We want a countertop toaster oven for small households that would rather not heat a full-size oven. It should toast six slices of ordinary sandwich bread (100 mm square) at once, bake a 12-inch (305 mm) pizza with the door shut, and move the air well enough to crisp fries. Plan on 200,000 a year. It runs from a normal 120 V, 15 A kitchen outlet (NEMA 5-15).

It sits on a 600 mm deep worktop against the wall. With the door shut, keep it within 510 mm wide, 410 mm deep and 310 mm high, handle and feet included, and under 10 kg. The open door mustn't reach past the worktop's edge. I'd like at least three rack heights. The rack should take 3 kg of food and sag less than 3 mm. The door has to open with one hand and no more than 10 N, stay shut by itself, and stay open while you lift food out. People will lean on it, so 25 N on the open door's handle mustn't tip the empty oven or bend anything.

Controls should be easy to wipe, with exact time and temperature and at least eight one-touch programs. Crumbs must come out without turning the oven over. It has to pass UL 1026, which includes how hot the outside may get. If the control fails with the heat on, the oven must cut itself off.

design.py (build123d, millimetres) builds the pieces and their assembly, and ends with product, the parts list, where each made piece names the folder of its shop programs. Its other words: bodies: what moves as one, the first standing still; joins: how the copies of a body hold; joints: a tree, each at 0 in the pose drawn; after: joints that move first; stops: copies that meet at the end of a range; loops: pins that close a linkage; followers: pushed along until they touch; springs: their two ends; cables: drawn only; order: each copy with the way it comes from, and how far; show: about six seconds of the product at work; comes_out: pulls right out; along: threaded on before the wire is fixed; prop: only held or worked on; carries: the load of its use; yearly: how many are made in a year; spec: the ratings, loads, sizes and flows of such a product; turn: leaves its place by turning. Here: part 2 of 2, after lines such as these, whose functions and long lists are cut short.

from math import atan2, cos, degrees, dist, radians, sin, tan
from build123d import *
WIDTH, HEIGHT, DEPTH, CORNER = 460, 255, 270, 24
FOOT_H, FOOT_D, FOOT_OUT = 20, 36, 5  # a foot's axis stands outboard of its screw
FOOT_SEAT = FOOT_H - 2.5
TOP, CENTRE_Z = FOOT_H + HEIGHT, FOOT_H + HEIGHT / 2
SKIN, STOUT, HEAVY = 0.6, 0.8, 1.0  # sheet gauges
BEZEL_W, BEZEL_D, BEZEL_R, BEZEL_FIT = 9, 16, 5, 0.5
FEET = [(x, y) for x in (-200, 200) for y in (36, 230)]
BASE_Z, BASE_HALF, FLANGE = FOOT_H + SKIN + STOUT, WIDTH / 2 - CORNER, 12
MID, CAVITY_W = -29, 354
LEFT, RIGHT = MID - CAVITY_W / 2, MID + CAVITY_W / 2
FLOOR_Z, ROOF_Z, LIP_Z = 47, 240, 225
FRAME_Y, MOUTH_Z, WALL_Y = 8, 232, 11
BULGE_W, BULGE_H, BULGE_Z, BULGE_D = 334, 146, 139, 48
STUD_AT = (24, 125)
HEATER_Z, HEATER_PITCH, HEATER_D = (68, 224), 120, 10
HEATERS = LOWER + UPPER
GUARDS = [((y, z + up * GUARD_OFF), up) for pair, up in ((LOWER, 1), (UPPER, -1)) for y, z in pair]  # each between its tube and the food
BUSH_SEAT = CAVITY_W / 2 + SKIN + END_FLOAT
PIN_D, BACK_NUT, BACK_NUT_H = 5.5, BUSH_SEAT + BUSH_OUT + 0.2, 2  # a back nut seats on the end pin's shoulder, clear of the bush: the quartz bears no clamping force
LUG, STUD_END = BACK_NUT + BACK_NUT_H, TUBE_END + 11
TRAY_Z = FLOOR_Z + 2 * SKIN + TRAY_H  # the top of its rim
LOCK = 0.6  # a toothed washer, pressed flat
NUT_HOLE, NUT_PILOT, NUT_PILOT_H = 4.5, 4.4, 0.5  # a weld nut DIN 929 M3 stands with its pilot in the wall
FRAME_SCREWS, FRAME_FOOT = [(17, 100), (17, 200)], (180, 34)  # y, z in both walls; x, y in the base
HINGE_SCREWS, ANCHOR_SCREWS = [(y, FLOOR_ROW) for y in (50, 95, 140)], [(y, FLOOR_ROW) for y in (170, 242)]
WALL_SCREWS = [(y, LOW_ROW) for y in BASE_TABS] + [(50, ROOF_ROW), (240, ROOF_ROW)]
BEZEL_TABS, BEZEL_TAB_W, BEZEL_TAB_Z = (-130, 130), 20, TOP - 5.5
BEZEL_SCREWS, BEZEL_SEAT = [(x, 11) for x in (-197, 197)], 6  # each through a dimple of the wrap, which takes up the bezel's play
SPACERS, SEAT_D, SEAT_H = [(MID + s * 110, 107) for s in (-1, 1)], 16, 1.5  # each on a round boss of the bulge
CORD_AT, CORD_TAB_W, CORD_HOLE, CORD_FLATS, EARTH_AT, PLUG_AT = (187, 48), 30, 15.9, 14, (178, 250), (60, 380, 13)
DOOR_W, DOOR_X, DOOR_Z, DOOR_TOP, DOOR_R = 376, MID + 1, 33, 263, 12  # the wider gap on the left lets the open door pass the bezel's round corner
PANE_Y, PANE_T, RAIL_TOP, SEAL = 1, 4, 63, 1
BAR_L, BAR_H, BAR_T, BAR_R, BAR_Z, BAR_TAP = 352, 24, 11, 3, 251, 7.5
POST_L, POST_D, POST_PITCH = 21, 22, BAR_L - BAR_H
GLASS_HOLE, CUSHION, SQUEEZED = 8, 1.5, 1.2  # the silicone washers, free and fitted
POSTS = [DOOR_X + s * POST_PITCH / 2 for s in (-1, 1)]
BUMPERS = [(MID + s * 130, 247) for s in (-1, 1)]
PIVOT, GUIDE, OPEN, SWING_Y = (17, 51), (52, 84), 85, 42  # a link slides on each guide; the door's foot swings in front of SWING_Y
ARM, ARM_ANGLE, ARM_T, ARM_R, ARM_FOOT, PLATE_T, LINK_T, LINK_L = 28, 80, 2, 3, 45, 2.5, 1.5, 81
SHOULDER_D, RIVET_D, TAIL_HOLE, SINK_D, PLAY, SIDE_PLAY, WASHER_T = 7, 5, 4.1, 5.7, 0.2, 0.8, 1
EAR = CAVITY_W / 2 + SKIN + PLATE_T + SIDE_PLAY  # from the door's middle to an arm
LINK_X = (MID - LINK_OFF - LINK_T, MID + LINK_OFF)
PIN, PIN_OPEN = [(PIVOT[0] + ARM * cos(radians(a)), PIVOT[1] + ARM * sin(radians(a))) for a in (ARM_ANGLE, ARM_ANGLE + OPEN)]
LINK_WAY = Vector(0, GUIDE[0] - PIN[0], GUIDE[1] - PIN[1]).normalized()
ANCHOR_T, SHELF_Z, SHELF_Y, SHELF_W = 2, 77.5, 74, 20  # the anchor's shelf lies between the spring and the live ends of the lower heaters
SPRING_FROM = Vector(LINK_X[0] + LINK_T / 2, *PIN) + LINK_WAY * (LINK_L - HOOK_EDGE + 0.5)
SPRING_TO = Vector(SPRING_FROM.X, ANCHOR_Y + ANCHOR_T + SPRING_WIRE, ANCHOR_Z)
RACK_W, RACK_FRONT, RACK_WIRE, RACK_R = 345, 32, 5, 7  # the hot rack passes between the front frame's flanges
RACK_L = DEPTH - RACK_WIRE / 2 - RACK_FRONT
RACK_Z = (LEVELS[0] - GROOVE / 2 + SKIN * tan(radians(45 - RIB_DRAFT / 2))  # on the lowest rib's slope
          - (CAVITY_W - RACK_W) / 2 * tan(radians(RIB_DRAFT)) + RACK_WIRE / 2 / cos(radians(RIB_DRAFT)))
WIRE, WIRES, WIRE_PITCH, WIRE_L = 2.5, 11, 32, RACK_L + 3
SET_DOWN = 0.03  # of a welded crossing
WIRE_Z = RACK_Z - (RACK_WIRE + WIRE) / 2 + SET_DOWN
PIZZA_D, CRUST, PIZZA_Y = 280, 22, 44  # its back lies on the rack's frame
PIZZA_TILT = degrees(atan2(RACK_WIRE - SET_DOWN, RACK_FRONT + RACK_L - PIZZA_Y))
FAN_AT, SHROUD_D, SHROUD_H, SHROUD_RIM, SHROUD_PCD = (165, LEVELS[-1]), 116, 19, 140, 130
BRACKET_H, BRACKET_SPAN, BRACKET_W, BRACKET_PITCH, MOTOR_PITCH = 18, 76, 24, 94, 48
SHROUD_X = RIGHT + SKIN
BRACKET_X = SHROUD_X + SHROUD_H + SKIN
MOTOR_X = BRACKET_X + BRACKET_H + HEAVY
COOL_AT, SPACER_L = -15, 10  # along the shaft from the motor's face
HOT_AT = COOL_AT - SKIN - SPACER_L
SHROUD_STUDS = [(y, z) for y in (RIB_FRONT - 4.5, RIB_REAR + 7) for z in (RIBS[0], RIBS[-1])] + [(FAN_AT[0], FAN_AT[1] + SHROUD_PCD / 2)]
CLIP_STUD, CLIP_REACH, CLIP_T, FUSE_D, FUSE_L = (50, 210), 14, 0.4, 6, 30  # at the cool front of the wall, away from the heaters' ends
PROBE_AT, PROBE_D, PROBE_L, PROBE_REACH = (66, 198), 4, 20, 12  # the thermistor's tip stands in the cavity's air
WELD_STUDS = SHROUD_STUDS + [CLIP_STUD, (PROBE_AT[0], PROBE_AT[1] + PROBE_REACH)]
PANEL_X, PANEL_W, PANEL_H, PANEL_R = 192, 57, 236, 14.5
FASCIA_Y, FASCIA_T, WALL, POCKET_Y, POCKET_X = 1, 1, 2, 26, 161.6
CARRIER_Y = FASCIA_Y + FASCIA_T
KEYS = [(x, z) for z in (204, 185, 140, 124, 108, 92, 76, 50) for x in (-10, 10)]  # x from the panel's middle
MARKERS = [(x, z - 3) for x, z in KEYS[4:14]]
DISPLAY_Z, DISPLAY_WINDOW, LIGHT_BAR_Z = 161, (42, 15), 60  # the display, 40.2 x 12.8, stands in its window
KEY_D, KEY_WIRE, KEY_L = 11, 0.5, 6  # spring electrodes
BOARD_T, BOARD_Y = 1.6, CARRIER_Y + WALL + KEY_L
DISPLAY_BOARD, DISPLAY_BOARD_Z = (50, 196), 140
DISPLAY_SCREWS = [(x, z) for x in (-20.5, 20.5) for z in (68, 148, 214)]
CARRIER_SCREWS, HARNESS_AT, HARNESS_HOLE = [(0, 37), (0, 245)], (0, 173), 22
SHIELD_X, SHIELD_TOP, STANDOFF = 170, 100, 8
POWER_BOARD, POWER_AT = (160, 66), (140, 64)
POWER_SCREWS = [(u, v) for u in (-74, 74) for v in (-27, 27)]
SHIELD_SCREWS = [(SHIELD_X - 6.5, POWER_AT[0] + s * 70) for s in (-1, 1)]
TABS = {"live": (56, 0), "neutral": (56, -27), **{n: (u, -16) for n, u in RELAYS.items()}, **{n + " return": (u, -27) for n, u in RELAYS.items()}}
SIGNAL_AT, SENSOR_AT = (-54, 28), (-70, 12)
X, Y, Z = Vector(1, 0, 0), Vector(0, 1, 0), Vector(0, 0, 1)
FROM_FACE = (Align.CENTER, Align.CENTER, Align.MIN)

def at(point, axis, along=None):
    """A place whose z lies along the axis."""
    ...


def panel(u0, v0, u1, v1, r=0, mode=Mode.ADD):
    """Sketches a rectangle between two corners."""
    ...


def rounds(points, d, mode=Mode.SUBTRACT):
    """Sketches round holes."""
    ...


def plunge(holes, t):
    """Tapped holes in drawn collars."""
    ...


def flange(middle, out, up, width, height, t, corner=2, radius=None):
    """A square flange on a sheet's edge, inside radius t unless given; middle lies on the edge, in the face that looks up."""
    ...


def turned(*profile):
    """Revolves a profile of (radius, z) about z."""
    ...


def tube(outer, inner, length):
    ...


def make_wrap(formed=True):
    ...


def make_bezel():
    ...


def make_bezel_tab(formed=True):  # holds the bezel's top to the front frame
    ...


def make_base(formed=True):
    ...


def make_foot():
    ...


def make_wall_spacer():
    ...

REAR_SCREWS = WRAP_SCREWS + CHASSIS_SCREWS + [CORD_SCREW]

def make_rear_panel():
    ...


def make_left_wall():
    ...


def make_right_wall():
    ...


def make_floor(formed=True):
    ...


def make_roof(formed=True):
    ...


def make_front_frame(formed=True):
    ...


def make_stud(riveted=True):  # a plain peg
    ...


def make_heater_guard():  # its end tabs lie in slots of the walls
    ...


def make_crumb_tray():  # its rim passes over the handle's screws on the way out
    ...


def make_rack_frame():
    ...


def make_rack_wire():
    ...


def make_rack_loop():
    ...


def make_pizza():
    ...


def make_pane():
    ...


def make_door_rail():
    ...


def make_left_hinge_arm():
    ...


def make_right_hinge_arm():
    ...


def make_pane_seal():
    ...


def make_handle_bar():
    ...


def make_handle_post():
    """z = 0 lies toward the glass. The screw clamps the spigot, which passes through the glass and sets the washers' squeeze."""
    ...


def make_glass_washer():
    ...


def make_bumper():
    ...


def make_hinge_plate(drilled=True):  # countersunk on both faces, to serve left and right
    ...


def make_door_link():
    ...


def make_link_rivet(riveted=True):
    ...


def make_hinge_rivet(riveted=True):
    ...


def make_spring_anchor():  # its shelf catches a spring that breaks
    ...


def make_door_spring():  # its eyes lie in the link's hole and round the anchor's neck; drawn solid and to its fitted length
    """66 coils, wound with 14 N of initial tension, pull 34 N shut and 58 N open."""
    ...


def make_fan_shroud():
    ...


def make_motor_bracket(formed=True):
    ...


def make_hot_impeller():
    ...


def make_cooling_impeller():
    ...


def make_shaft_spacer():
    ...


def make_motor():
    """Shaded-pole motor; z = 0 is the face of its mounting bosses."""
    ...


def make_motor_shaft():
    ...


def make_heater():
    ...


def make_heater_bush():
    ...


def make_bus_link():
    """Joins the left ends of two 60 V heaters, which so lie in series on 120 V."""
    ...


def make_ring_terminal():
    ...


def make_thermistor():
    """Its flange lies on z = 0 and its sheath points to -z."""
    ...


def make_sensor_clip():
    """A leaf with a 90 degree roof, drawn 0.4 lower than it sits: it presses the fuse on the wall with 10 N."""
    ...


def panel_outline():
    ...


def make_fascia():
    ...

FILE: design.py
def make_panel_carrier():
    """Its face is at z = 0, its open back toward -z."""
    deep = POCKET_Y - CARRIER_Y
    with BuildPart() as p:
        with BuildSketch(Plane.XY.offset(-deep)):
            offset(panel_outline(), deep * tan(radians(1)))
        extrude(amount=deep, taper=1)
        with BuildSketch(Plane.XY.offset(-deep)) as room:
            panel(WALL - 0.4 - PANEL_W / 2, CENTRE_Z - PANEL_H / 2 + WALL - 0.4, PANEL_W / 2 - WALL + 0.4, CENTRE_Z + PANEL_H / 2 - WALL + 0.4)
            fillet(room.vertices().group_by(Axis.X)[-1], PANEL_R - WALL + 0.4)
            fillet(room.vertices().group_by(Axis.X)[0], 1)
        extrude(amount=deep - WALL, taper=1, mode=Mode.SUBTRACT)
        for screws, end, d, pilot in ((CARRIER_SCREWS, deep, 7, 2.9), (DISPLAY_SCREWS, WALL + KEY_L, 6, 2.4)):
            with Locations(*[(x, z, -end) for x, z in screws]):
                Cone(d / 2, d / 2 + (end - WALL) / 80, end - WALL, align=FROM_FACE)
                Cone(pilot / 2, pilot / 2 - (end - WALL) / 100, end - WALL, align=FROM_FACE, mode=Mode.SUBTRACT)
        with BuildSketch(Plane.XY.offset(-WALL)):  # seats of the key springs
            rounds(KEYS, KEY_D + 2.6, Mode.ADD)
            rounds(KEYS, KEY_D + 0.4)
        extrude(amount=-2)
        with BuildSketch():  # light passes here
            with Locations((0, DISPLAY_Z)):
                RectangleRounded(*DISPLAY_WINDOW, 1)
            with Locations((0, LIGHT_BAR_Z)):
                SlotOverall(36, 2.5)
            with Locations(*MARKERS):
                SlotOverall(6.5, 1.6)
        extrude(amount=-WALL, mode=Mode.SUBTRACT)
    return p.part


def make_key_spring():  # its tail, which passes through the board, is not drawn
    return tube(KEY_D, KEY_D - 2 * KEY_WIRE, KEY_L)


def make_board(size, screws):
    with BuildPart() as p:
        with BuildSketch():
            RectangleRounded(*size, 2)
            rounds(screws, 3.2)
        extrude(amount=BOARD_T)
    return p.part


def make_display_board():
    return make_board(DISPLAY_BOARD, [(x, z - DISPLAY_BOARD_Z) for x, z in DISPLAY_SCREWS])


def make_power_board():
    return make_board(POWER_BOARD, POWER_SCREWS)


SHIELD_COLLARS = [((*s, BASE_Z + HEAVY), Z) for s in SHIELD_SCREWS]


def make_heat_shield(formed=True):
    y, half, low = POWER_AT[0], POWER_BOARD[0] / 2 + 4, BASE_Z + 2 * HEAVY
    with BuildPart() as p:
        with BuildSketch(Plane.YZ.offset(SHIELD_X)) as s:
            panel(y - half, low, y + half, SHIELD_TOP)
            fillet(s.vertices().group_by(Axis.Y)[-1], 4)
            with Locations(POWER_AT):
                rounds(POWER_SCREWS, 4.2)
        extrude(amount=HEAVY)
        add(flange((SHIELD_X, y, low), -Z, -X, 2 * half, FLANGE, HEAVY))
        if formed:
            plunge(SHIELD_COLLARS, HEAVY)
    return p.part


def make_snap_bush(hole, bore, sheet, height):
    """Grommet or strain relief; its head bears on z = 0."""
    r = hole / 2
    return turned((bore / 2, height), (r + 1.5, height), (r + 1.5, 0), (r, 0), (r, -sheet), (r + 0.4, -sheet), (r - 1, -sheet - 5), (bore / 2, -sheet - 5))


def make_strain_relief():
    """For a double-D hole of 15.9 x 14."""
    with BuildPart() as p:
        add(make_snap_bush(CORD_HOLE, 8, STOUT, 6))
        with GridLocations(0, CORD_FLATS + 4, 1, 2):
            Box(2 * CORD_HOLE, 4, 8, align=(Align.CENTER, Align.CENTER, Align.MAX), mode=Mode.SUBTRACT)
    return p.part


def make_plug():
    """NEMA 5-15P: blades 6.35 x 1.5 at 12.7, earth pin 4.8."""
    with BuildPart() as p:
        with BuildSketch():
            RectangleRounded(26, 26, 6)
        extrude(amount=-32, taper=8)
        with Locations((-6.35, 4, 0), (6.35, 4, 0)):
            Box(1.5, 6.35, 16, align=FROM_FACE)
        with Locations((0, -7.9, 0)):
            Cylinder(2.4, 20, align=FROM_FACE)
    return p.part


# ---- Standard parts

def screw(d, length):
    head, high = {2.9: (5.5, 2.4), 3: (5.6, 2.4), 3.5: (6.6, 2.9), 4: (8, 3.1)}[d]
    point, tip = (0.8 * d, 0.1 * d) if d % 1 else (0.12 * d, 0.38 * d)
    with BuildPart() as p:
        add(turned((0, high), (head / 3, high), (head / 2, high / 2), (head / 2, 0), (d / 2, 0), (d / 2, point - length), (tip, -length), (0, -length)))
        with BuildSketch(Plane.XY.offset(high)):
            Rectangle(d, d / 4)
            Rectangle(d / 4, d)
        extrude(amount=-high / 2, mode=Mode.SUBTRACT)
    return p.part


def lock_nut(d):
    """Hexagon nut with a captive toothed washer."""
    across, washer = {3: (5.5, 6.5), 4: (7, 8.2)}[d]
    with BuildPart() as p:
        Cylinder(washer / 2, LOCK, align=FROM_FACE)
        with BuildSketch(Plane.XY.offset(LOCK)):
            RegularPolygon(across / 2, 6, major_radius=False)
        extrude(amount=0.8 * d)
        Hole(d / 2)
    return p.part


def plain_nut(d, across, height):
    with BuildPart() as p:
        with BuildSketch():
            RegularPolygon(across / 2, 6, major_radius=False)
            Circle(d / 2, mode=Mode.SUBTRACT)
        extrude(amount=height)
    return p.part


def make_weld_nut():
    with BuildPart() as p:
        add(plain_nut(3, 7.5, 3))
        with Locations((0, 0, -NUT_PILOT_H)):
            add(tube(NUT_PILOT, 3, NUT_PILOT_H))
    return p.part


EARTH_Z = BASE_Z + LOCK + 3.2  # where the earth terminal lies
BARRELS = [(h, way) for h, way in zip(HEATERS, 2 * (-Y, Y))]  # the way that each heater's ring terminal points
FUSE_AT = Vector(SHROUD_X + FUSE_D / 2, CLIP_STUD[0] - CLIP_REACH, CLIP_STUD[1])

if __name__ == "__main__":
    SIDES = ((LEFT - SKIN, -X), (RIGHT + SKIN, X))  # the walls' outer faces
    SOLES = [at((x, y, 0), Z, x * X) * Pos(FOOT_OUT, 0) for x, y in FEET]
    BOARD_X, REAR = SHIELD_X + STANDOFF, DEPTH + SKIN
    fan, face = at((MOTOR_X, *FAN_AT), X, Y), lambda y: at((PANEL_X, y, 0), -Y, X)
    long, short, tapping, small, m4_screw = screw(3, 8), screw(3, 6), screw(3.5, 9.5), screw(2.9, 6.5), screw(4, 8)
    weld_nut, weld_stud, back_nut = make_weld_nut(), tube(3, 0, 6), plain_nut(4, 7, BACK_NUT_H)
    m3_nut, nut, toothed, large_washer = lock_nut(3), lock_nut(4), tube(8, 4.3, LOCK), tube(12, 4.3, WASHER_T)
    foot, pad, spacer, guard, bezel_tab = make_foot(), turned((0, -2), (8.4, -2), (10, 0), (0, 0)), make_wall_spacer(), make_heater_guard(), make_bezel_tab()
    plate, hinge_rivet, link, link_rivet = make_hinge_plate(), make_hinge_rivet(), make_door_link(), make_link_rivet()
    post, soft_washer, bumper = make_handle_post(), make_glass_washer(), make_bumper()
    heater, bush, bus, ring, key = make_heater(), make_heater_bush(), make_bus_link(), make_ring_terminal(), make_key_spring()
    cross_wire, loop, standoff = make_rack_wire(), make_rack_loop(), tube(4.2, 3, STANDOFF)
    inner = PANE_Y + PANE_T + SQUEEZED
    assembly = Compound(children=[
        Location() * make_base(),  # Base-1
        at((LEFT - SKIN, 0, 0), X, Y) * make_left_wall(),  # Left wall-1
        at((RIGHT + SKIN, 0, 0), X, Y) * make_right_wall(),  # Right wall-1
        Location() * make_floor(),  # Floor-1
        Location() * make_roof(),  # Roof-1
        Location() * make_front_frame(),  # Front frame-1
        Location() * make_wrap(),  # Wrap-1
        at((0, 0, CENTRE_Z), -Y, X) * make_bezel(),  # Bezel-1
        *[Pos(x, 0, 0) * bezel_tab for x in BEZEL_TABS],  # Bezel tab
        *[at((x, FRAME_Y + STOUT, BEZEL_TAB_Z), Y) * short for x in BEZEL_TABS],  # Tab screw
        at((0, DEPTH, 0), Y, -X) * make_rear_panel(),  # Rear panel-1
        *[place * foot for place in SOLES],  # Foot
        *[place * Pos(0, 0, 2) * pad for place in SOLES],  # Foot pad
        *[at((x, y, FOOT_SEAT), -Z) * long for x, y in FEET],  # Foot screw

        *[at((x, y, FOOT_H - SKIN - BEZEL_FIT), -Z) * short for x, y in BEZEL_SCREWS],  # Bezel screw
        *[at((x, *s), out) * short for x, out in SIDES for s in WALL_SCREWS + (ANCHOR_SCREWS if out == X else [])],  # Wall screw
        *[at((x - out.X * (SKIN + STOUT), *s), -out) * short for x, out in SIDES for s in FRAME_SCREWS],  # Frame screw
        *[at((x, *s), out, Z) * weld_nut for x, out in SIDES for s in FRAME_SCREWS],  # Frame nut
        at((*FRAME_FOOT, BASE_Z - STOUT), -Z) * short,  # Frame screw-5
        *[at((x, REAR, z), Y) * short for x, z in REAR_SCREWS],  # Rear screw
        *[at((x, REAR + BULGE_D + SEAT_H, z), Y) * spacer for x, z in SPACERS],  # Wall spacer
        *[at((x, DEPTH + BULGE_D + SEAT_H, z), -Y) * tapping for x, z in SPACERS],  # Spacer screw
        at((LEFT, *STUD_AT), X) * make_stud(),  # Stud-1
        at((LEFT - SKIN, *STUD_AT), -X) * large_washer,  # Stud washer-1

        *[at((MID, *g), up * Z, X) * guard for g, up in GUARDS],  # Heater guard
        *[at((MID, *h), X) * heater for h in HEATERS],  # Heater
        *[at((MID + out.X * BUSH_SEAT, *h), out) * bush for out in (-X, X) for h in HEATERS],  # Heater bush
        *[at((MID + out.X * BACK_NUT, *h), out) * back_nut for out in (-X, X) for h in HEATERS],  # Back nut
        *[at((MID - LUG, y + HEATER_PITCH / 2, z), -X, Y) * bus for y, z in HEATERS[::2]],  # Bus link
        *[at((MID + LUG, *h), X, way) * ring for h, way in BARRELS],  # Ring terminal
        *[at((MID + out.X * (LUG + STOUT), *h), out) * nut for out in (-X, X) for h in HEATERS],  # Heater nut
        at((SHROUD_X, 0, 0), X, Y) * make_fan_shroud(),  # Fan shroud-1
        at((BRACKET_X, *FAN_AT), X, Y) * make_motor_bracket(),  # Motor bracket-1
        fan * make_motor(),  # Fan motor-1
        fan * make_motor_shaft(),  # Motor shaft-1
        fan * Pos(0, 0, COOL_AT) * make_cooling_impeller(),  # Cooling impeller-1
        fan * Pos(0, 0, HOT_AT) * make_shaft_spacer(),  # Shaft spacer-1
        fan * Location((0, 0, HOT_AT - SKIN), (180, 0, 0)) * make_hot_impeller(),  # Hot impeller-1
        fan * at((0, 0, HOT_AT - SKIN), -Z) * nut,  # Impeller nut-1
        *[fan * at((s * MOTOR_PITCH / 2, 0, -HEAVY), -Z) * toothed for s in (-1, 1)],  # Motor washer
        *[fan * at((s * MOTOR_PITCH / 2, 0, -HEAVY - LOCK), -Z) * m4_screw for s in (-1, 1)],  # Motor screw
        *[at((BRACKET_X - SKIN, FAN_AT[0] + s * BRACKET_PITCH / 2, FAN_AT[1]), -X) * short for s in (-1, 1)],  # Bracket screw
        *[at((SHROUD_X, *s), X) * weld_stud for s in WELD_STUDS],  # Weld stud
        *[at((SHROUD_X + SKIN, *s), X) * m3_nut for s in SHROUD_STUDS],  # Shroud nut
        at((SHROUD_X, *PROBE_AT), X, Z) * make_thermistor(),  # Thermistor-1
        Pos(FUSE_AT - Z * FUSE_L / 2) * tube(FUSE_D, 0, FUSE_L),  # Thermal fuse-1
        at((SHROUD_X, *CLIP_STUD), X, -Y) * make_sensor_clip(),  # Sensor clip-1
        *[at((SHROUD_X + t, *s), X) * m3_nut for t, s in zip((CLIP_T, STOUT), WELD_STUDS[-2:])],  # Clip nut
        Location() * make_heat_shield(),  # Heat shield-1
        *[at((*s, BASE_Z - STOUT), -Z) * short for s in SHIELD_SCREWS],  # Shield screw
        *[at((SHIELD_X, POWER_AT[0] + u, POWER_AT[1] + v), X) * standoff for u, v in POWER_SCREWS],  # Standoff
        at((BOARD_X, *POWER_AT), X, Y) * make_power_board(),  # Power board-1
        *[at((BOARD_X + BOARD_T, POWER_AT[0] + u, POWER_AT[1] + v), X) * short for u, v in POWER_SCREWS],  # Power board screw
        at((*EARTH_AT, BASE_Z - STOUT), -Z) * screw(4, 12),  # Earth screw-1
        at((*EARTH_AT, EARTH_Z), Z, X) * ring,  # Earth terminal-1
        *[Pos(*EARTH_AT, z) * nut for z in (BASE_Z, EARTH_Z + STOUT)],  # Earth nut
        at((CORD_AT[0], DEPTH, CORD_AT[1]), Y, X) * make_strain_relief(),  # Strain relief-1
        at(PLUG_AT, -X, Y) * make_plug(),  # Plug-1
        face(FASCIA_Y + FASCIA_T) * make_fascia(),  # Fascia-1
        face(CARRIER_Y) * make_panel_carrier(),  # Panel carrier-1
        *[face(BOARD_Y) * Pos(k) * key for k in KEYS],  # Key spring
        face(BOARD_Y + BOARD_T) * Pos(0, DISPLAY_BOARD_Z) * make_display_board(),  # Display board-1
        *[at((PANEL_X + x, BOARD_Y + BOARD_T, z), Y) * small for x, z in DISPLAY_SCREWS],  # Display screw
        *[at((PANEL_X + x, POCKET_Y + STOUT, z), Y) * tapping for x, z in CARRIER_SCREWS],  # Carrier screw
        at((PANEL_X + HARNESS_AT[0], POCKET_Y, HARNESS_AT[1]), -Y) * make_snap_bush(HARNESS_HOLE, 17.5, STOUT, 1.5),  # Grommet-1
        *[at((x, FRAME_Y, z), -Y) * bumper for x, z in BUMPERS],  # Bumper
        *[at((x, 0, 0), X, Y) * plate for x in (LEFT - SKIN - PLATE_T, RIGHT + SKIN)],  # Hinge plate
        *[at((x + out.X * PLATE_T, *s), out) * long for x, out in SIDES for s in HINGE_SCREWS],  # Hinge screw
        *[at((x + out.X * PLATE_T, *p), out) * hinge_rivet for p in (PIVOT, GUIDE) for x, out in SIDES],  # Hinge rivet
        Location() * make_door_rail(),  # Door rail-1
        Location() * make_left_hinge_arm(),  # Left hinge arm-1
        Location() * make_right_hinge_arm(),  # Right hinge arm-1
        Pos(MID, PANE_Y + PANE_T / 2, DOOR_Z + HEAVY) * make_pane_seal(),  # Pane seal-1
        Location() * make_pane(),  # Pane-1
        *[at((x, y, BAR_Z), way) * soft_washer for y, way in ((PANE_Y, -Y), (PANE_Y + PANE_T, Y)) for x in POSTS],  # Glass washer
        *[at((x, PANE_Y - SQUEEZED, BAR_Z), -Y) * post for x in POSTS],  # Handle post
        at((DOOR_X, PANE_Y - SQUEEZED - POST_L, BAR_Z), -Y, X) * make_handle_bar(),  # Handle bar-1
        *[at((x, inner, BAR_Z), Y) * large_washer for x in POSTS],  # Handle washer
        *[at((x, inner + WASHER_T, BAR_Z), Y) * toothed for x in POSTS],  # Handle lock washer
        *[at((x, inner + WASHER_T + LOCK, BAR_Z), Y) * screw(4, 35) for x in POSTS],  # Handle screw
        *[at((MID + out.X * (EAR + ARM_T), *PIN), out) * link_rivet for out in (-X, X)],  # Link rivet
        *[at((MID + out.X * (EAR + ARM_T), *PIN), out) * tube(10, 5.3, WASHER_T) for out in (-X, X)],  # Link washer
        *[at((x, *PIN), X, LINK_WAY) * link for x in LINK_X],  # Door link
        at(SPRING_FROM, SPRING_TO - SPRING_FROM, X) * make_door_spring(),  # Door spring-1
        Location() * make_spring_anchor(),  # Spring anchor-1
        *[at((LEFT - SKIN - ANCHOR_T, *s), -X) * long for s in ANCHOR_SCREWS],  # Anchor screw
        Location((MID, 0, TRAY_Z), (0, 180, 0)) * make_crumb_tray(),  # Crumb tray-1
        Pos(MID, RACK_FRONT, RACK_Z) * make_rack_frame(),  # Rack frame-1
        *[at((MID + (k - (WIRES - 1) / 2) * WIRE_PITCH, RACK_FRONT - (WIRE_L - RACK_L) / 2, WIRE_Z), Y) * cross_wire for k in range(WIRES)],  # Rack wire
        *[Pos(MID + s * (WIRES - 1) / 2 * WIRE_PITCH, RACK_FRONT + 11, WIRE_Z + WIRE - SET_DOWN) * loop for s in (-1, 1)],  # Rack loop
        Location((MID, PIZZA_Y, WIRE_Z + WIRE / 2), (PIZZA_TILT, 0, 0)) * Pos(0, (PIZZA_D - CRUST) / 2) * make_pizza(),  # Pizza-1
    ])


def made(name, material, finish, **more):
    return {name: {"folder": name.lower().replace(" ", "_"), "material": material, "finish": finish, **more}}


def copies(name, count, first=1):
    return [f"{name}-{k}" for k in range(first, first + count)]


def put(names, way, travel):
    return {"put": names if isinstance(names, list) else [names], "from": list(way), "travel": travel}


def thread(d, male, start, end):
    return {"male": male, "d": d, "pitch": {3: 0.5, 4: 0.7}[d], "from": start, "to": end}


def lead(colour, d, *points):
    """A cable on the chassis through pairs of point and direction."""
    return {"d": d, "finish": colour + " rubber", "through": [["frame", list(p), list(way)] for p, way in points]}


def tab(place):
    """The end of a lead on the power board."""
    return (SHIELD_X + STANDOFF + BOARD_T + 1, POWER_AT[0] + place[0], POWER_AT[1] + place[1]), -X


def barrel(k):
    """The start of a lead in a heater's ring terminal."""
    heater, way = BARRELS[k]
    return Vector(MID + LUG + 2, *heater) + 13 * way, way


CORES = (CORD_AT[0], DEPTH - 5, CORD_AT[1]), -Y  # the cord's sheath ends in the strain relief
CABLES = [  # hot leads are glass-braided; their crimps and push-on receptacles are not drawn
    lead("black", 8, (Vector(PLUG_AT) + 32 * X, X), ((CORD_AT[0], DEPTH + 60, 20), (0, -2, 1)), ((CORD_AT[0], DEPTH + 8, CORD_AT[1]), -Y), CORES),
    lead("black", 2.8, CORES, ((195, 250, 120), Z), ((195, 200, 250), -Y), ((175, 60, 250), -Y), (FUSE_AT + Z * FUSE_L / 2, -Z)),
    lead("black", 2.8, (FUSE_AT - Z * FUSE_L / 2, -Z), ((175, 46, 170), (1, 1, -1)), ((214, 120, 112), Y), ((208, 190, 90), -Z), tab(TABS["live"])),
    lead("white", 2.8, CORES, ((200, 215, 42), -Y), tab(TABS["neutral"])),
    lead("green", 2.8, CORES, ((199, EARTH_AT[1], 36), -Z), ((EARTH_AT[0] + 13, EARTH_AT[1], EARTH_Z + 2), -X)),
    lead("red", 2.4, barrel(2), ((180, 84, 200), -Z), ((204, 110, 100), (0, 1, -1)), tab(TABS["upper"])),
    lead("white", 2.4, barrel(3), ((182, 244, 200), -Z), ((210, 210, 100), (0, -1, -1)), ((208, 160, 42), (-1, -1, -1)), tab(TABS["upper return"])),
    lead("red", 2.4, barrel(0), ((164, 60, 58), (0, -2, -1)), ((176, 48, 55), X), ((208, 75, 55), Y), ((208, 160, 52), Y), tab(TABS["lower"])),
    lead("white", 2.4, barrel(1), ((172, 236, 64), X), ((205, 205, 48), -Y), tab(TABS["lower return"])),
    *[lead("blue", 1.8, ((MOTOR_X + x, FAN_AT[0] - 15, FAN_AT[1] + 43), -Y), ((MOTOR_X + x, 122, 194), -Z), ((MOTOR_X + x, 124, 75), -Z), tab(TABS[name]))
      for x, name in ((12, "fan"), (18, "fan return"))],
    *[lead("white", 1.2, ((SHROUD_X + 8, PROBE_AT[0] + s, PROBE_AT[1]), X), ((190, 70 + s, 115), -Z), tab((SENSOR_AT[0] + s, SENSOR_AT[1]))) for s in (-1, 1)],
    lead("grey", 5, ((PANEL_X, BOARD_Y + BOARD_T + 1, HARNESS_AT[1]), Y), ((PANEL_X, POCKET_Y + 8, HARNESS_AT[1]), Y), ((205, 70, 125), -Z), tab(SIGNAL_AT)),
]
COATED = "galvanised steel DX51D"
ALUMINISED = "steel DX51D+AS"  # for the cavity's own sheets, the crumb tray, the fan shroud and the hot impeller
STAINLESS, STRONG, GREY = "stainless steel 304", "structural steel S355", "#555a64"
MOTOR = "shaded-pole fan motor 120 V 21 W 3050 rpm, class H, with thermal protector"
ARMS = ["Left hinge arm-1", "Right hinge arm-1"]
DOOR = ["Door rail-1", *ARMS, "Pane seal-1", "Pane-1", "Handle bar-1", *copies("Glass washer", 4),
        *[c for name in ("Link rivet", "Link washer", "Handle post", "Handle washer", "Handle lock washer", "Handle screw") for c in copies(name, 2)]]
LINKS = list(zip(("left link", "right link"), LINK_X))
RACK = ["Rack frame-1", *copies("Rack wire", WIRES), *copies("Rack loop", 2), "Pizza-1"]

product = {
    "name": "Digital toaster oven",
    "yearly": 200000,
    "pieces": {
        **made("Wrap", "stainless steel 430", "stainless steel"),
        **made("Bezel", STAINLESS, "polished stainless steel"),
        **made("Front frame", "steel DC01", "#2b2e35 paint"),
        **made("Door rail", "steel DC01", GREY + " paint"),
        **made("Left hinge arm", STRONG, GREY + " paint"),
        **made("Right hinge arm", STRONG, GREY + " paint"),
        **made("Bezel tab", STAINLESS, "stainless steel"),
        **made("Heater guard", "stainless steel 430", "stainless steel"),
        **{k: v for name in ("Base", "Motor bracket", "Cooling impeller", "Heat shield", "Spring anchor") for k, v in made(name, COATED, "zinc steel").items()},
        **{k: v for name in ("Left wall", "Right wall", "Floor", "Roof", "Rear panel", "Crumb tray", "Fan shroud", "Hot impeller")
           for k, v in made(name, ALUMINISED, "aluminium").items()},
        **made("Sensor clip", "stainless spring steel 301", "stainless steel", flexible=True),
        **made("Hinge plate", STRONG, "zinc steel"),
        **made("Door link", "steel DC01", "zinc steel"),
        **made("Bus link", "steel DC01", "nickel"),
        **made("Stud", "cold-heading steel C10C", "nickel", set=True),
        **made("Link rivet", "cold-heading steel C10C", "zinc steel", set=True),
        **made("Hinge rivet", "cold-heading steel C10C", "zinc steel", set=True),
        **made("Shaft spacer", STAINLESS, "stainless steel"),
        **made("Door spring", "spring steel", "blackened steel"),
        **made("Key spring", STAINLESS, "nickel"),
        **made("Rack frame", STAINLESS, "polished stainless steel"),
        **made("Rack wire", STAINLESS, "polished stainless steel"),
        **made("Rack loop", STAINLESS, "polished stainless steel"),
        **made("Handle bar", "aluminium 6063-T6", "aluminium"),
        **made("Handle post", "bakelite", "black plastic"),
        **made("Foot", "PBT-GF30", "black plastic"),
        **made("Wall spacer", "PPS-GF40", "black plastic"),
        **made("Pane seal", "silicone", "dark grey rubber"),
        **made("Glass washer", "silicone", "black rubber"),
        **made("Bumper", "silicone", "dark grey rubber"),
        **made("Fascia", "PC", "clear"),
        **made("Panel carrier", "PC V0", "#3d414a plastic"),
        **made("Display board", "FR4", "black"),
        **made("Power board", "FR4", "green"),
        "Pizza": {"bought": "pizza, 280 mm", "prop": True, "material": "dough", "finish": "#d0752f", "grams": 450},
        "Pane": {"bought": "toughened glass pane 376 x 228 x 4, with two 8 mm holes", "material": "glass", "finish": "clear"},
        "Heater": {"bought": "quartz tube heater 60 V 375 W with shouldered M4 end studs", "material": "quartz glass", "finish": "#ff6a3c glass", "grams": 45,
                   "threads": [thread(4, True, (0, 0, s * BACK_NUT), (0, 0, s * STUD_END)) for s in (-1, 1)]},
        "Heater bush": {"bought": "steatite end bush for 10 mm heater tubes", "material": "ceramic", "finish": "white ceramic", "grams": 3.5},
        "Fan motor": {"bought": MOTOR, "finish": "steel", "grams": 480,
                      "threads": [thread(4, False, (s * MOTOR_PITCH / 2, 0, 0), (s * MOTOR_PITCH / 2, 0, 9)) for s in (-1, 1)]},
        "Motor shaft": {"bought": MOTOR, "finish": "steel", "grams": 12,
                        "threads": [thread(4, True, (0, 0, HOT_AT + 1), (0, 0, HOT_AT - 6))]},
        "Thermistor": {"bought": "NTC thermistor 100k, flanged oven probe 4 x 20, 300 C", "material": STAINLESS, "finish": "stainless steel", "grams": 4},
        "Thermal fuse": {"bought": "thermal fuse 15 A 250 V 240 C in glass-fibre sleeve", "finish": "white", "grams": 2},
        "Ring terminal": {"bought": "nickel-plated crimp ring terminal M4", "material": "steel", "finish": "nickel"},
        "Earth terminal": {"bought": "nickel-plated crimp ring terminal M4", "material": "steel", "finish": "nickel"},
        "Strain relief": {"bought": "snap-in strain relief bush and cord clamp for 8 mm cord", "material": "PA6", "finish": "black plastic"},
        "Grommet": {"bought": "snap-in grommet 22 mm, bore 17.5", "material": "PA6", "finish": "black plastic"},
        "Plug": {"bought": "mains plug NEMA 5-15P, 125 V 15 A, moulded on its cord", "material": "PVC", "finish": "black plastic"},
        **{name: {"bought": f"stainless hexagon nut M{d} with captive toothed lock washer", "material": STAINLESS, "finish": "stainless steel",
                  "threads": [thread(d, False, (0, 0, 0), (0, 0, LOCK + 0.8 * d))]}
           for d, names in ((3, ("Shroud nut", "Clip nut")), (4, ("Heater nut", "Impeller nut", "Earth nut"))) for name in names},
        "Frame nut": {"bought": "hexagon weld nut DIN 929 M3", "material": STAINLESS, "finish": "stainless steel", "threads": [thread(3, False, (0, 0, -NUT_PILOT_H), (0, 0, 3))]},
        "Weld stud": {"bought": "flangeless weld stud M3 x 6", "material": STAINLESS, "finish": "stainless steel", "threads": [thread(3, True, (0, 0, 0), (0, 0, 6))]},

        **dict.fromkeys(("Motor washer", "Handle lock washer"), {"bought": "toothed lock washer DIN 6797 A M4", "material": STAINLESS, "finish": "stainless steel"}),
        **dict.fromkeys(("Handle washer", "Stud washer"), {"bought": "large washer ISO 7093 M4", "material": STAINLESS, "finish": "stainless steel"}),
        **{name: {"bought": size, "material": STAINLESS, "finish": "stainless steel"} for name, size in {  # hot, or in the cavity's air
            "Frame screw": "ISO7045 M3x6", "Bracket screw": "ISO7045 M3x6", "Handle screw": "ISO7045 M4x35", "Spacer screw": "TAPPING 3.5x9.5", "Back nut": "ISO4035 M4"}.items()},
        **{name: {"bought": size} for size, names in {
            "ISO7045 M3x6": ("Bezel screw", "Tab screw", "Wall screw", "Rear screw", "Shield screw", "Power board screw"),
            "ISO7045 M3x8": ("Foot screw", "Hinge screw", "Anchor screw"), "TAPPING 3.5x9.5": ("Carrier screw",), "TAPPING 2.9x6.5": ("Display screw",),
            "ISO7045 M4x8": ("Motor screw",), "ISO7045 M4x12": ("Earth screw",),
            "ISO7089 M5": ("Link washer",), "STANDOFF M3x8": ("Standoff",), "FOOT 20x2": ("Foot pad",)}.items() for name in names},
    },
    "bodies": {"frame": ["Base-1"], "door": DOOR, "left link": ["Door link-1"], "right link": ["Door link-2"], "rack": RACK, "tray": ["Crumb tray-1"],
               "rotor": ["Motor shaft-1", "Cooling impeller-1", "Shaft spacer-1", "Hot impeller-1", "Impeller nut-1"]},

    "joins": [
        ["Stud-1", "Left wall-1", "stake"], *[[c, arm, "stake"] for c, arm in zip(copies("Link rivet", 2), ARMS)],
        *[[c, plate, "stake"] for c, plate in zip(copies("Hinge rivet", 4), 2 * copies("Hinge plate", 2))],
        *[[arm, "Door rail-1", "weld"] for arm in ARMS], *[[c, "Bezel-1", "weld"] for c in copies("Bezel tab", 2)],  # laser seams
        *[[c, wall, "weld"] for c, wall in zip(copies("Frame nut", 4), 2 * ["Left wall-1"] + 2 * ["Right wall-1"])],  # projection welds
        *[[c, "Right wall-1", "weld"] for c in copies("Weld stud", len(WELD_STUDS))],  # capacitor discharge
        *[[c, "Rack frame-1", "weld"] for c in copies("Rack wire", WIRES)],  # resistance welds at the crossings
        ["Rack loop-1", "Rack wire-1", "weld"], ["Rack loop-2", f"Rack wire-{WIRES}", "weld"],
        ["Pane seal-1", "Door rail-1", "glue"], ["Pane seal-1", "Pane-1", "glue"],  # silicone adhesive
        ["Pizza-1", "Rack frame-1", "rests"], ["Pizza-1", "Rack wire-6", "rests"],
        ["Fascia-1", "Panel carrier-1", "glue"],
        *[[c, "Display board-1", "solder"] for c in copies("Key spring", len(KEYS))],
        *[[c, "Heat shield-1", "press"] for c in copies("Standoff", 4)],
        *[[c, "Front frame-1", "snap"] for c in copies("Bumper", 2) + ["Grommet-1"]], ["Strain relief-1", "Base-1", "snap"],
        *[[f"Foot pad-{k}", f"Foot-{k}", "glue"] for k in range(1, 5)],
        ["Thermal fuse-1", "Sensor clip-1", "clamp"],  # between leaf and wall
    ],
    "joints": [
        {"name": "door", "type": "hinge", "on": "frame", "moves": "door", "at": [MID, *PIVOT], "axis": [1, 0, 0], "range": [0, OPEN]},
        *[{"name": name, "type": "hinge", "on": "door", "moves": name, "at": [x, *PIN], "axis": [1, 0, 0]} for name, x in LINKS],
        {"name": "fan", "type": "hinge", "on": "frame", "moves": "rotor", "at": [MOTOR_X, *FAN_AT], "axis": [1, 0, 0]},
        # the rack slides alike on all four levels; only the lowest is a joint
        {"name": "rack", "type": "slide", "on": "frame", "moves": "rack", "at": [MID, RACK_FRONT, RACK_Z], "axis": [0, -1, 0], "range": [0, 280], "after": {"door": OPEN}, "comes_out": True},
        # the tray's front rides up the open door, so that it tips about its rear edge
        {"name": "tray", "type": "turn-slide", "on": "frame", "moves": "tray", "at": [MID, DEPTH - 12, FLOOR_Z + SKIN], "axis": [0, -1, 0], "about": [-1, 0, 0],
         "range": {"slide": [0, 280], "turn": [0, 4]}, "after": {"door": OPEN}, "comes_out": True},
    ],
    "followers": [{"joint": "tray.turn", "between": ["Crumb tray-1", "Pane-1"], "toward": -1}],
    "loops": [{"type": "slot", "between": [name, "frame"], "at": [x, *GUIDE], "axis": [1, 0, 0], "along": list(LINK_WAY)} for name, x in LINKS],
    "stops": [*[{"joint": "door", "at": 0, "between": ["Pane-1", c]} for c in copies("Bumper", 2)],
              *[{"joint": "door", "at": OPEN, "between": list(pair)} for pair in zip(copies("Door link", 2), copies("Hinge rivet", 2, 3))],
              {"joint": "rack", "at": 0, "between": ["Rack frame-1", "Rear panel-1"]}, {"joint": "tray.slide", "at": 0, "between": ["Crumb tray-1", "Rear panel-1"]}],
    "springs": [{"copy": "Door spring-1", "from": ["left link", list(SPRING_FROM)], "to": ["frame", list(SPRING_TO)]}],
    "cables": CABLES,
    "order": [
        {"put": ["Base-1"]},
        {"group": "left wall", "steps": [{"put": ["Left wall-1"]}, put(copies("Frame nut", 2), -X, 8), put("Stud washer-1", -X, 10), put("Stud-1", X, 10)]},
        put("@left wall", -X, 30), put(copies("Wall screw", 2), -X, 10),
        put("Floor-1", X, 20), put("Spring anchor-1", -X, 10), put(copies("Anchor screw", 2), -X, 12),
        put("Roof-1", Z, 30), put(copies("Wall screw", 2, 3), -X, 10), put(copies("Heater guard", 4), X, 10),
        {"group": "right wall", "steps": [{"put": ["Right wall-1"]}, put(copies("Frame nut", 2, 3), X, 8), put(copies("Weld stud", len(WELD_STUDS)), X, 8)]},
        {"put": ["@right wall"], "path": [[12, 0, 0], [0, 0, 240]]}, put(copies("Wall screw", 6, 5), X, 10),
        put(copies("Heater", 4), X, 400), put(copies("Heater bush", 4), -X, 20), put(copies("Heater bush", 4, 5), X, 20),
        put(copies("Back nut", 4), -X, 12), put(copies("Back nut", 4, 5), X, 12),
        put(copies("Bus link", 2), -X, 12), put(copies("Ring terminal", 4), X, 12), put(copies("Heater nut", 4), -X, 10), put(copies("Heater nut", 4, 5), X, 10),
        {"group": "fan", "steps": [
            {"put": ["Fan motor-1", "Motor shaft-1"]}, put("Motor bracket-1", -X, 40), put(copies("Motor washer", 2), -X, 10), put(copies("Motor screw", 2), -X, 12),
            put("Cooling impeller-1", -X, 30), put("Shaft spacer-1", -X, 20), put("Fan shroud-1", -X, 30), put(copies("Bracket screw", 2), -X, 10),
            put("Hot impeller-1", -X, 30), put("Impeller nut-1", -X, 10)]},
        put("@fan", X, 80), put(copies("Shroud nut", len(SHROUD_STUDS)), X, 10),
        put(["Thermistor-1", "Thermal fuse-1"], X, 30), put("Sensor clip-1", X, 20), put(copies("Clip nut", 2), X, 10),
        put("Front frame-1", -Y, 40), put(copies("Frame screw", 2), X, 10), put(copies("Frame screw", 2, 3), -X, 10), put("Frame screw-5", -Z, 10),
        put(copies("Bumper", 2), -Y, 10), put("Grommet-1", -Y, 10),
        # rack, tray and pizza really go in last, through the open door
        {"group": "rack", "steps": [{"put": ["Rack frame-1"]}, put(copies("Rack wire", WIRES), -Z, 10), put(copies("Rack loop", 2), Z, 10)]},
        put("@rack", -Y, 280), put("Crumb tray-1", -Y, 280), {"put": ["Pizza-1"], "path": [[0, 0, 16], [0, -320, 0]]},
        {"group": "door", "steps": [
            {"put": ["Door rail-1"]}, put(ARMS, Y, 20), put(copies("Hinge plate", 2), Y, 30),
            *[put(f"{name}-{k + n}", out, 12) for k, out in ((1, -X), (2, X))
              for name, n in (("Hinge rivet", 0), ("Link washer", 0), ("Door link", 0), ("Link rivet", 0), ("Hinge rivet", 2))],
            put("Pane seal-1", Z, 35), put("Pane-1", Z, 35), put(copies("Glass washer", 2), -Y, 10), put(copies("Handle post", 2), -Y, 12),
            put(copies("Glass washer", 2, 3), Y, 10), put(copies("Handle washer", 2), Y, 10), put(copies("Handle lock washer", 2), Y, 10),
            put(copies("Handle screw", 2), Y, 40), put("Handle bar-1", -Y, 15)]},
        {"put": ["@door"], "path": [[0, -50, 0], [0, -40, -9], [0, -70, 0]]}, put(copies("Hinge screw", 3), -X, 12), put(copies("Hinge screw", 3, 4), X, 12), put("Door spring-1", -X, 20),
        {"group": "panel", "steps": [
            {"group": "keys", "steps": [{"put": ["Display board-1"]}, put(copies("Key spring", len(KEYS)), -Y, 10)]},
            {"put": ["Panel carrier-1"]}, put("Fascia-1", -Y, 10), put("@keys", Y, 30), put(copies("Display screw", 6), Y, 20)]},
        put("@panel", -Y, 40), put(copies("Carrier screw", 2), Y, 12),
        {"group": "power", "steps": [{"put": ["Heat shield-1"]}, put(copies("Standoff", 4), -X, 12), put("Power board-1", X, 20), put(copies("Power board screw", 4), X, 10)]},
        {"put": ["@power"], "path": [[22, 0, 0], [0, 0, 14], [60, 0, 0]]}, put(copies("Shield screw", 2), -Z, 10),
        put("Earth screw-1", -Z, 14), put("Earth nut-1", Z, 14), put("Earth terminal-1", Z, 12), put("Earth nut-2", Z, 10),
        put("Strain relief-1", Y, 12),  # the open chassis is wired here; wiring has no step of its own
        {"group": "bezel", "steps": [{"put": ["Bezel-1"]}, put(copies("Bezel tab", 2), Y, 20)]}, put("@bezel", -Y, 60), put(copies("Tab screw", 2), Y, 10),
        {"group": "back", "steps": [{"put": ["Rear panel-1"]}, put(copies("Wall spacer", 2), Y, 10), put(copies("Spacer screw", 2), -Y, 12)]},
        put("Wrap-1", Y, 280), put(copies("Bezel screw", 2), -Z, 10),
        put("@back", Y, 30), put(copies("Rear screw", len(REAR_SCREWS)), Y, 10), put("Plug-1", Z, 30),
        put(copies("Foot", 4), -Z, 20), put(copies("Foot screw", 4), -Z, 30), put(copies("Foot pad", 4), -Z, 10),
    ],
    "show": [{"move": {"door": OPEN}, "seconds": 1.2}, {"move": {"rack": 110}, "seconds": 0.8}, {"move": {"rack": 0}, "seconds": 0.8},
             {"move": {"door": 0}, "seconds": 1.2}, {"light": True, "seconds": 0.5}, {"move": {"fan": -2160}, "seconds": 2, "steady": True}],
    "spec": {
        "volts": 120, "watts": 1500, "size": [WIDTH, None, TOP], "grams": 8600,
        "hot": {**dict.fromkeys(copies("Heater", 4), 700), **dict.fromkeys(copies("Heater bush", 8), 250)},
        "loads": [{"joint": "door", "newtons": 35}],  # on the open door's handle; the empty oven begins to tip at about this
    },
    "carries": [{"on": copies("Rack wire", WIRES - 2, 2), "newtons": 30}],  # the rack springs 2 mm under it
}
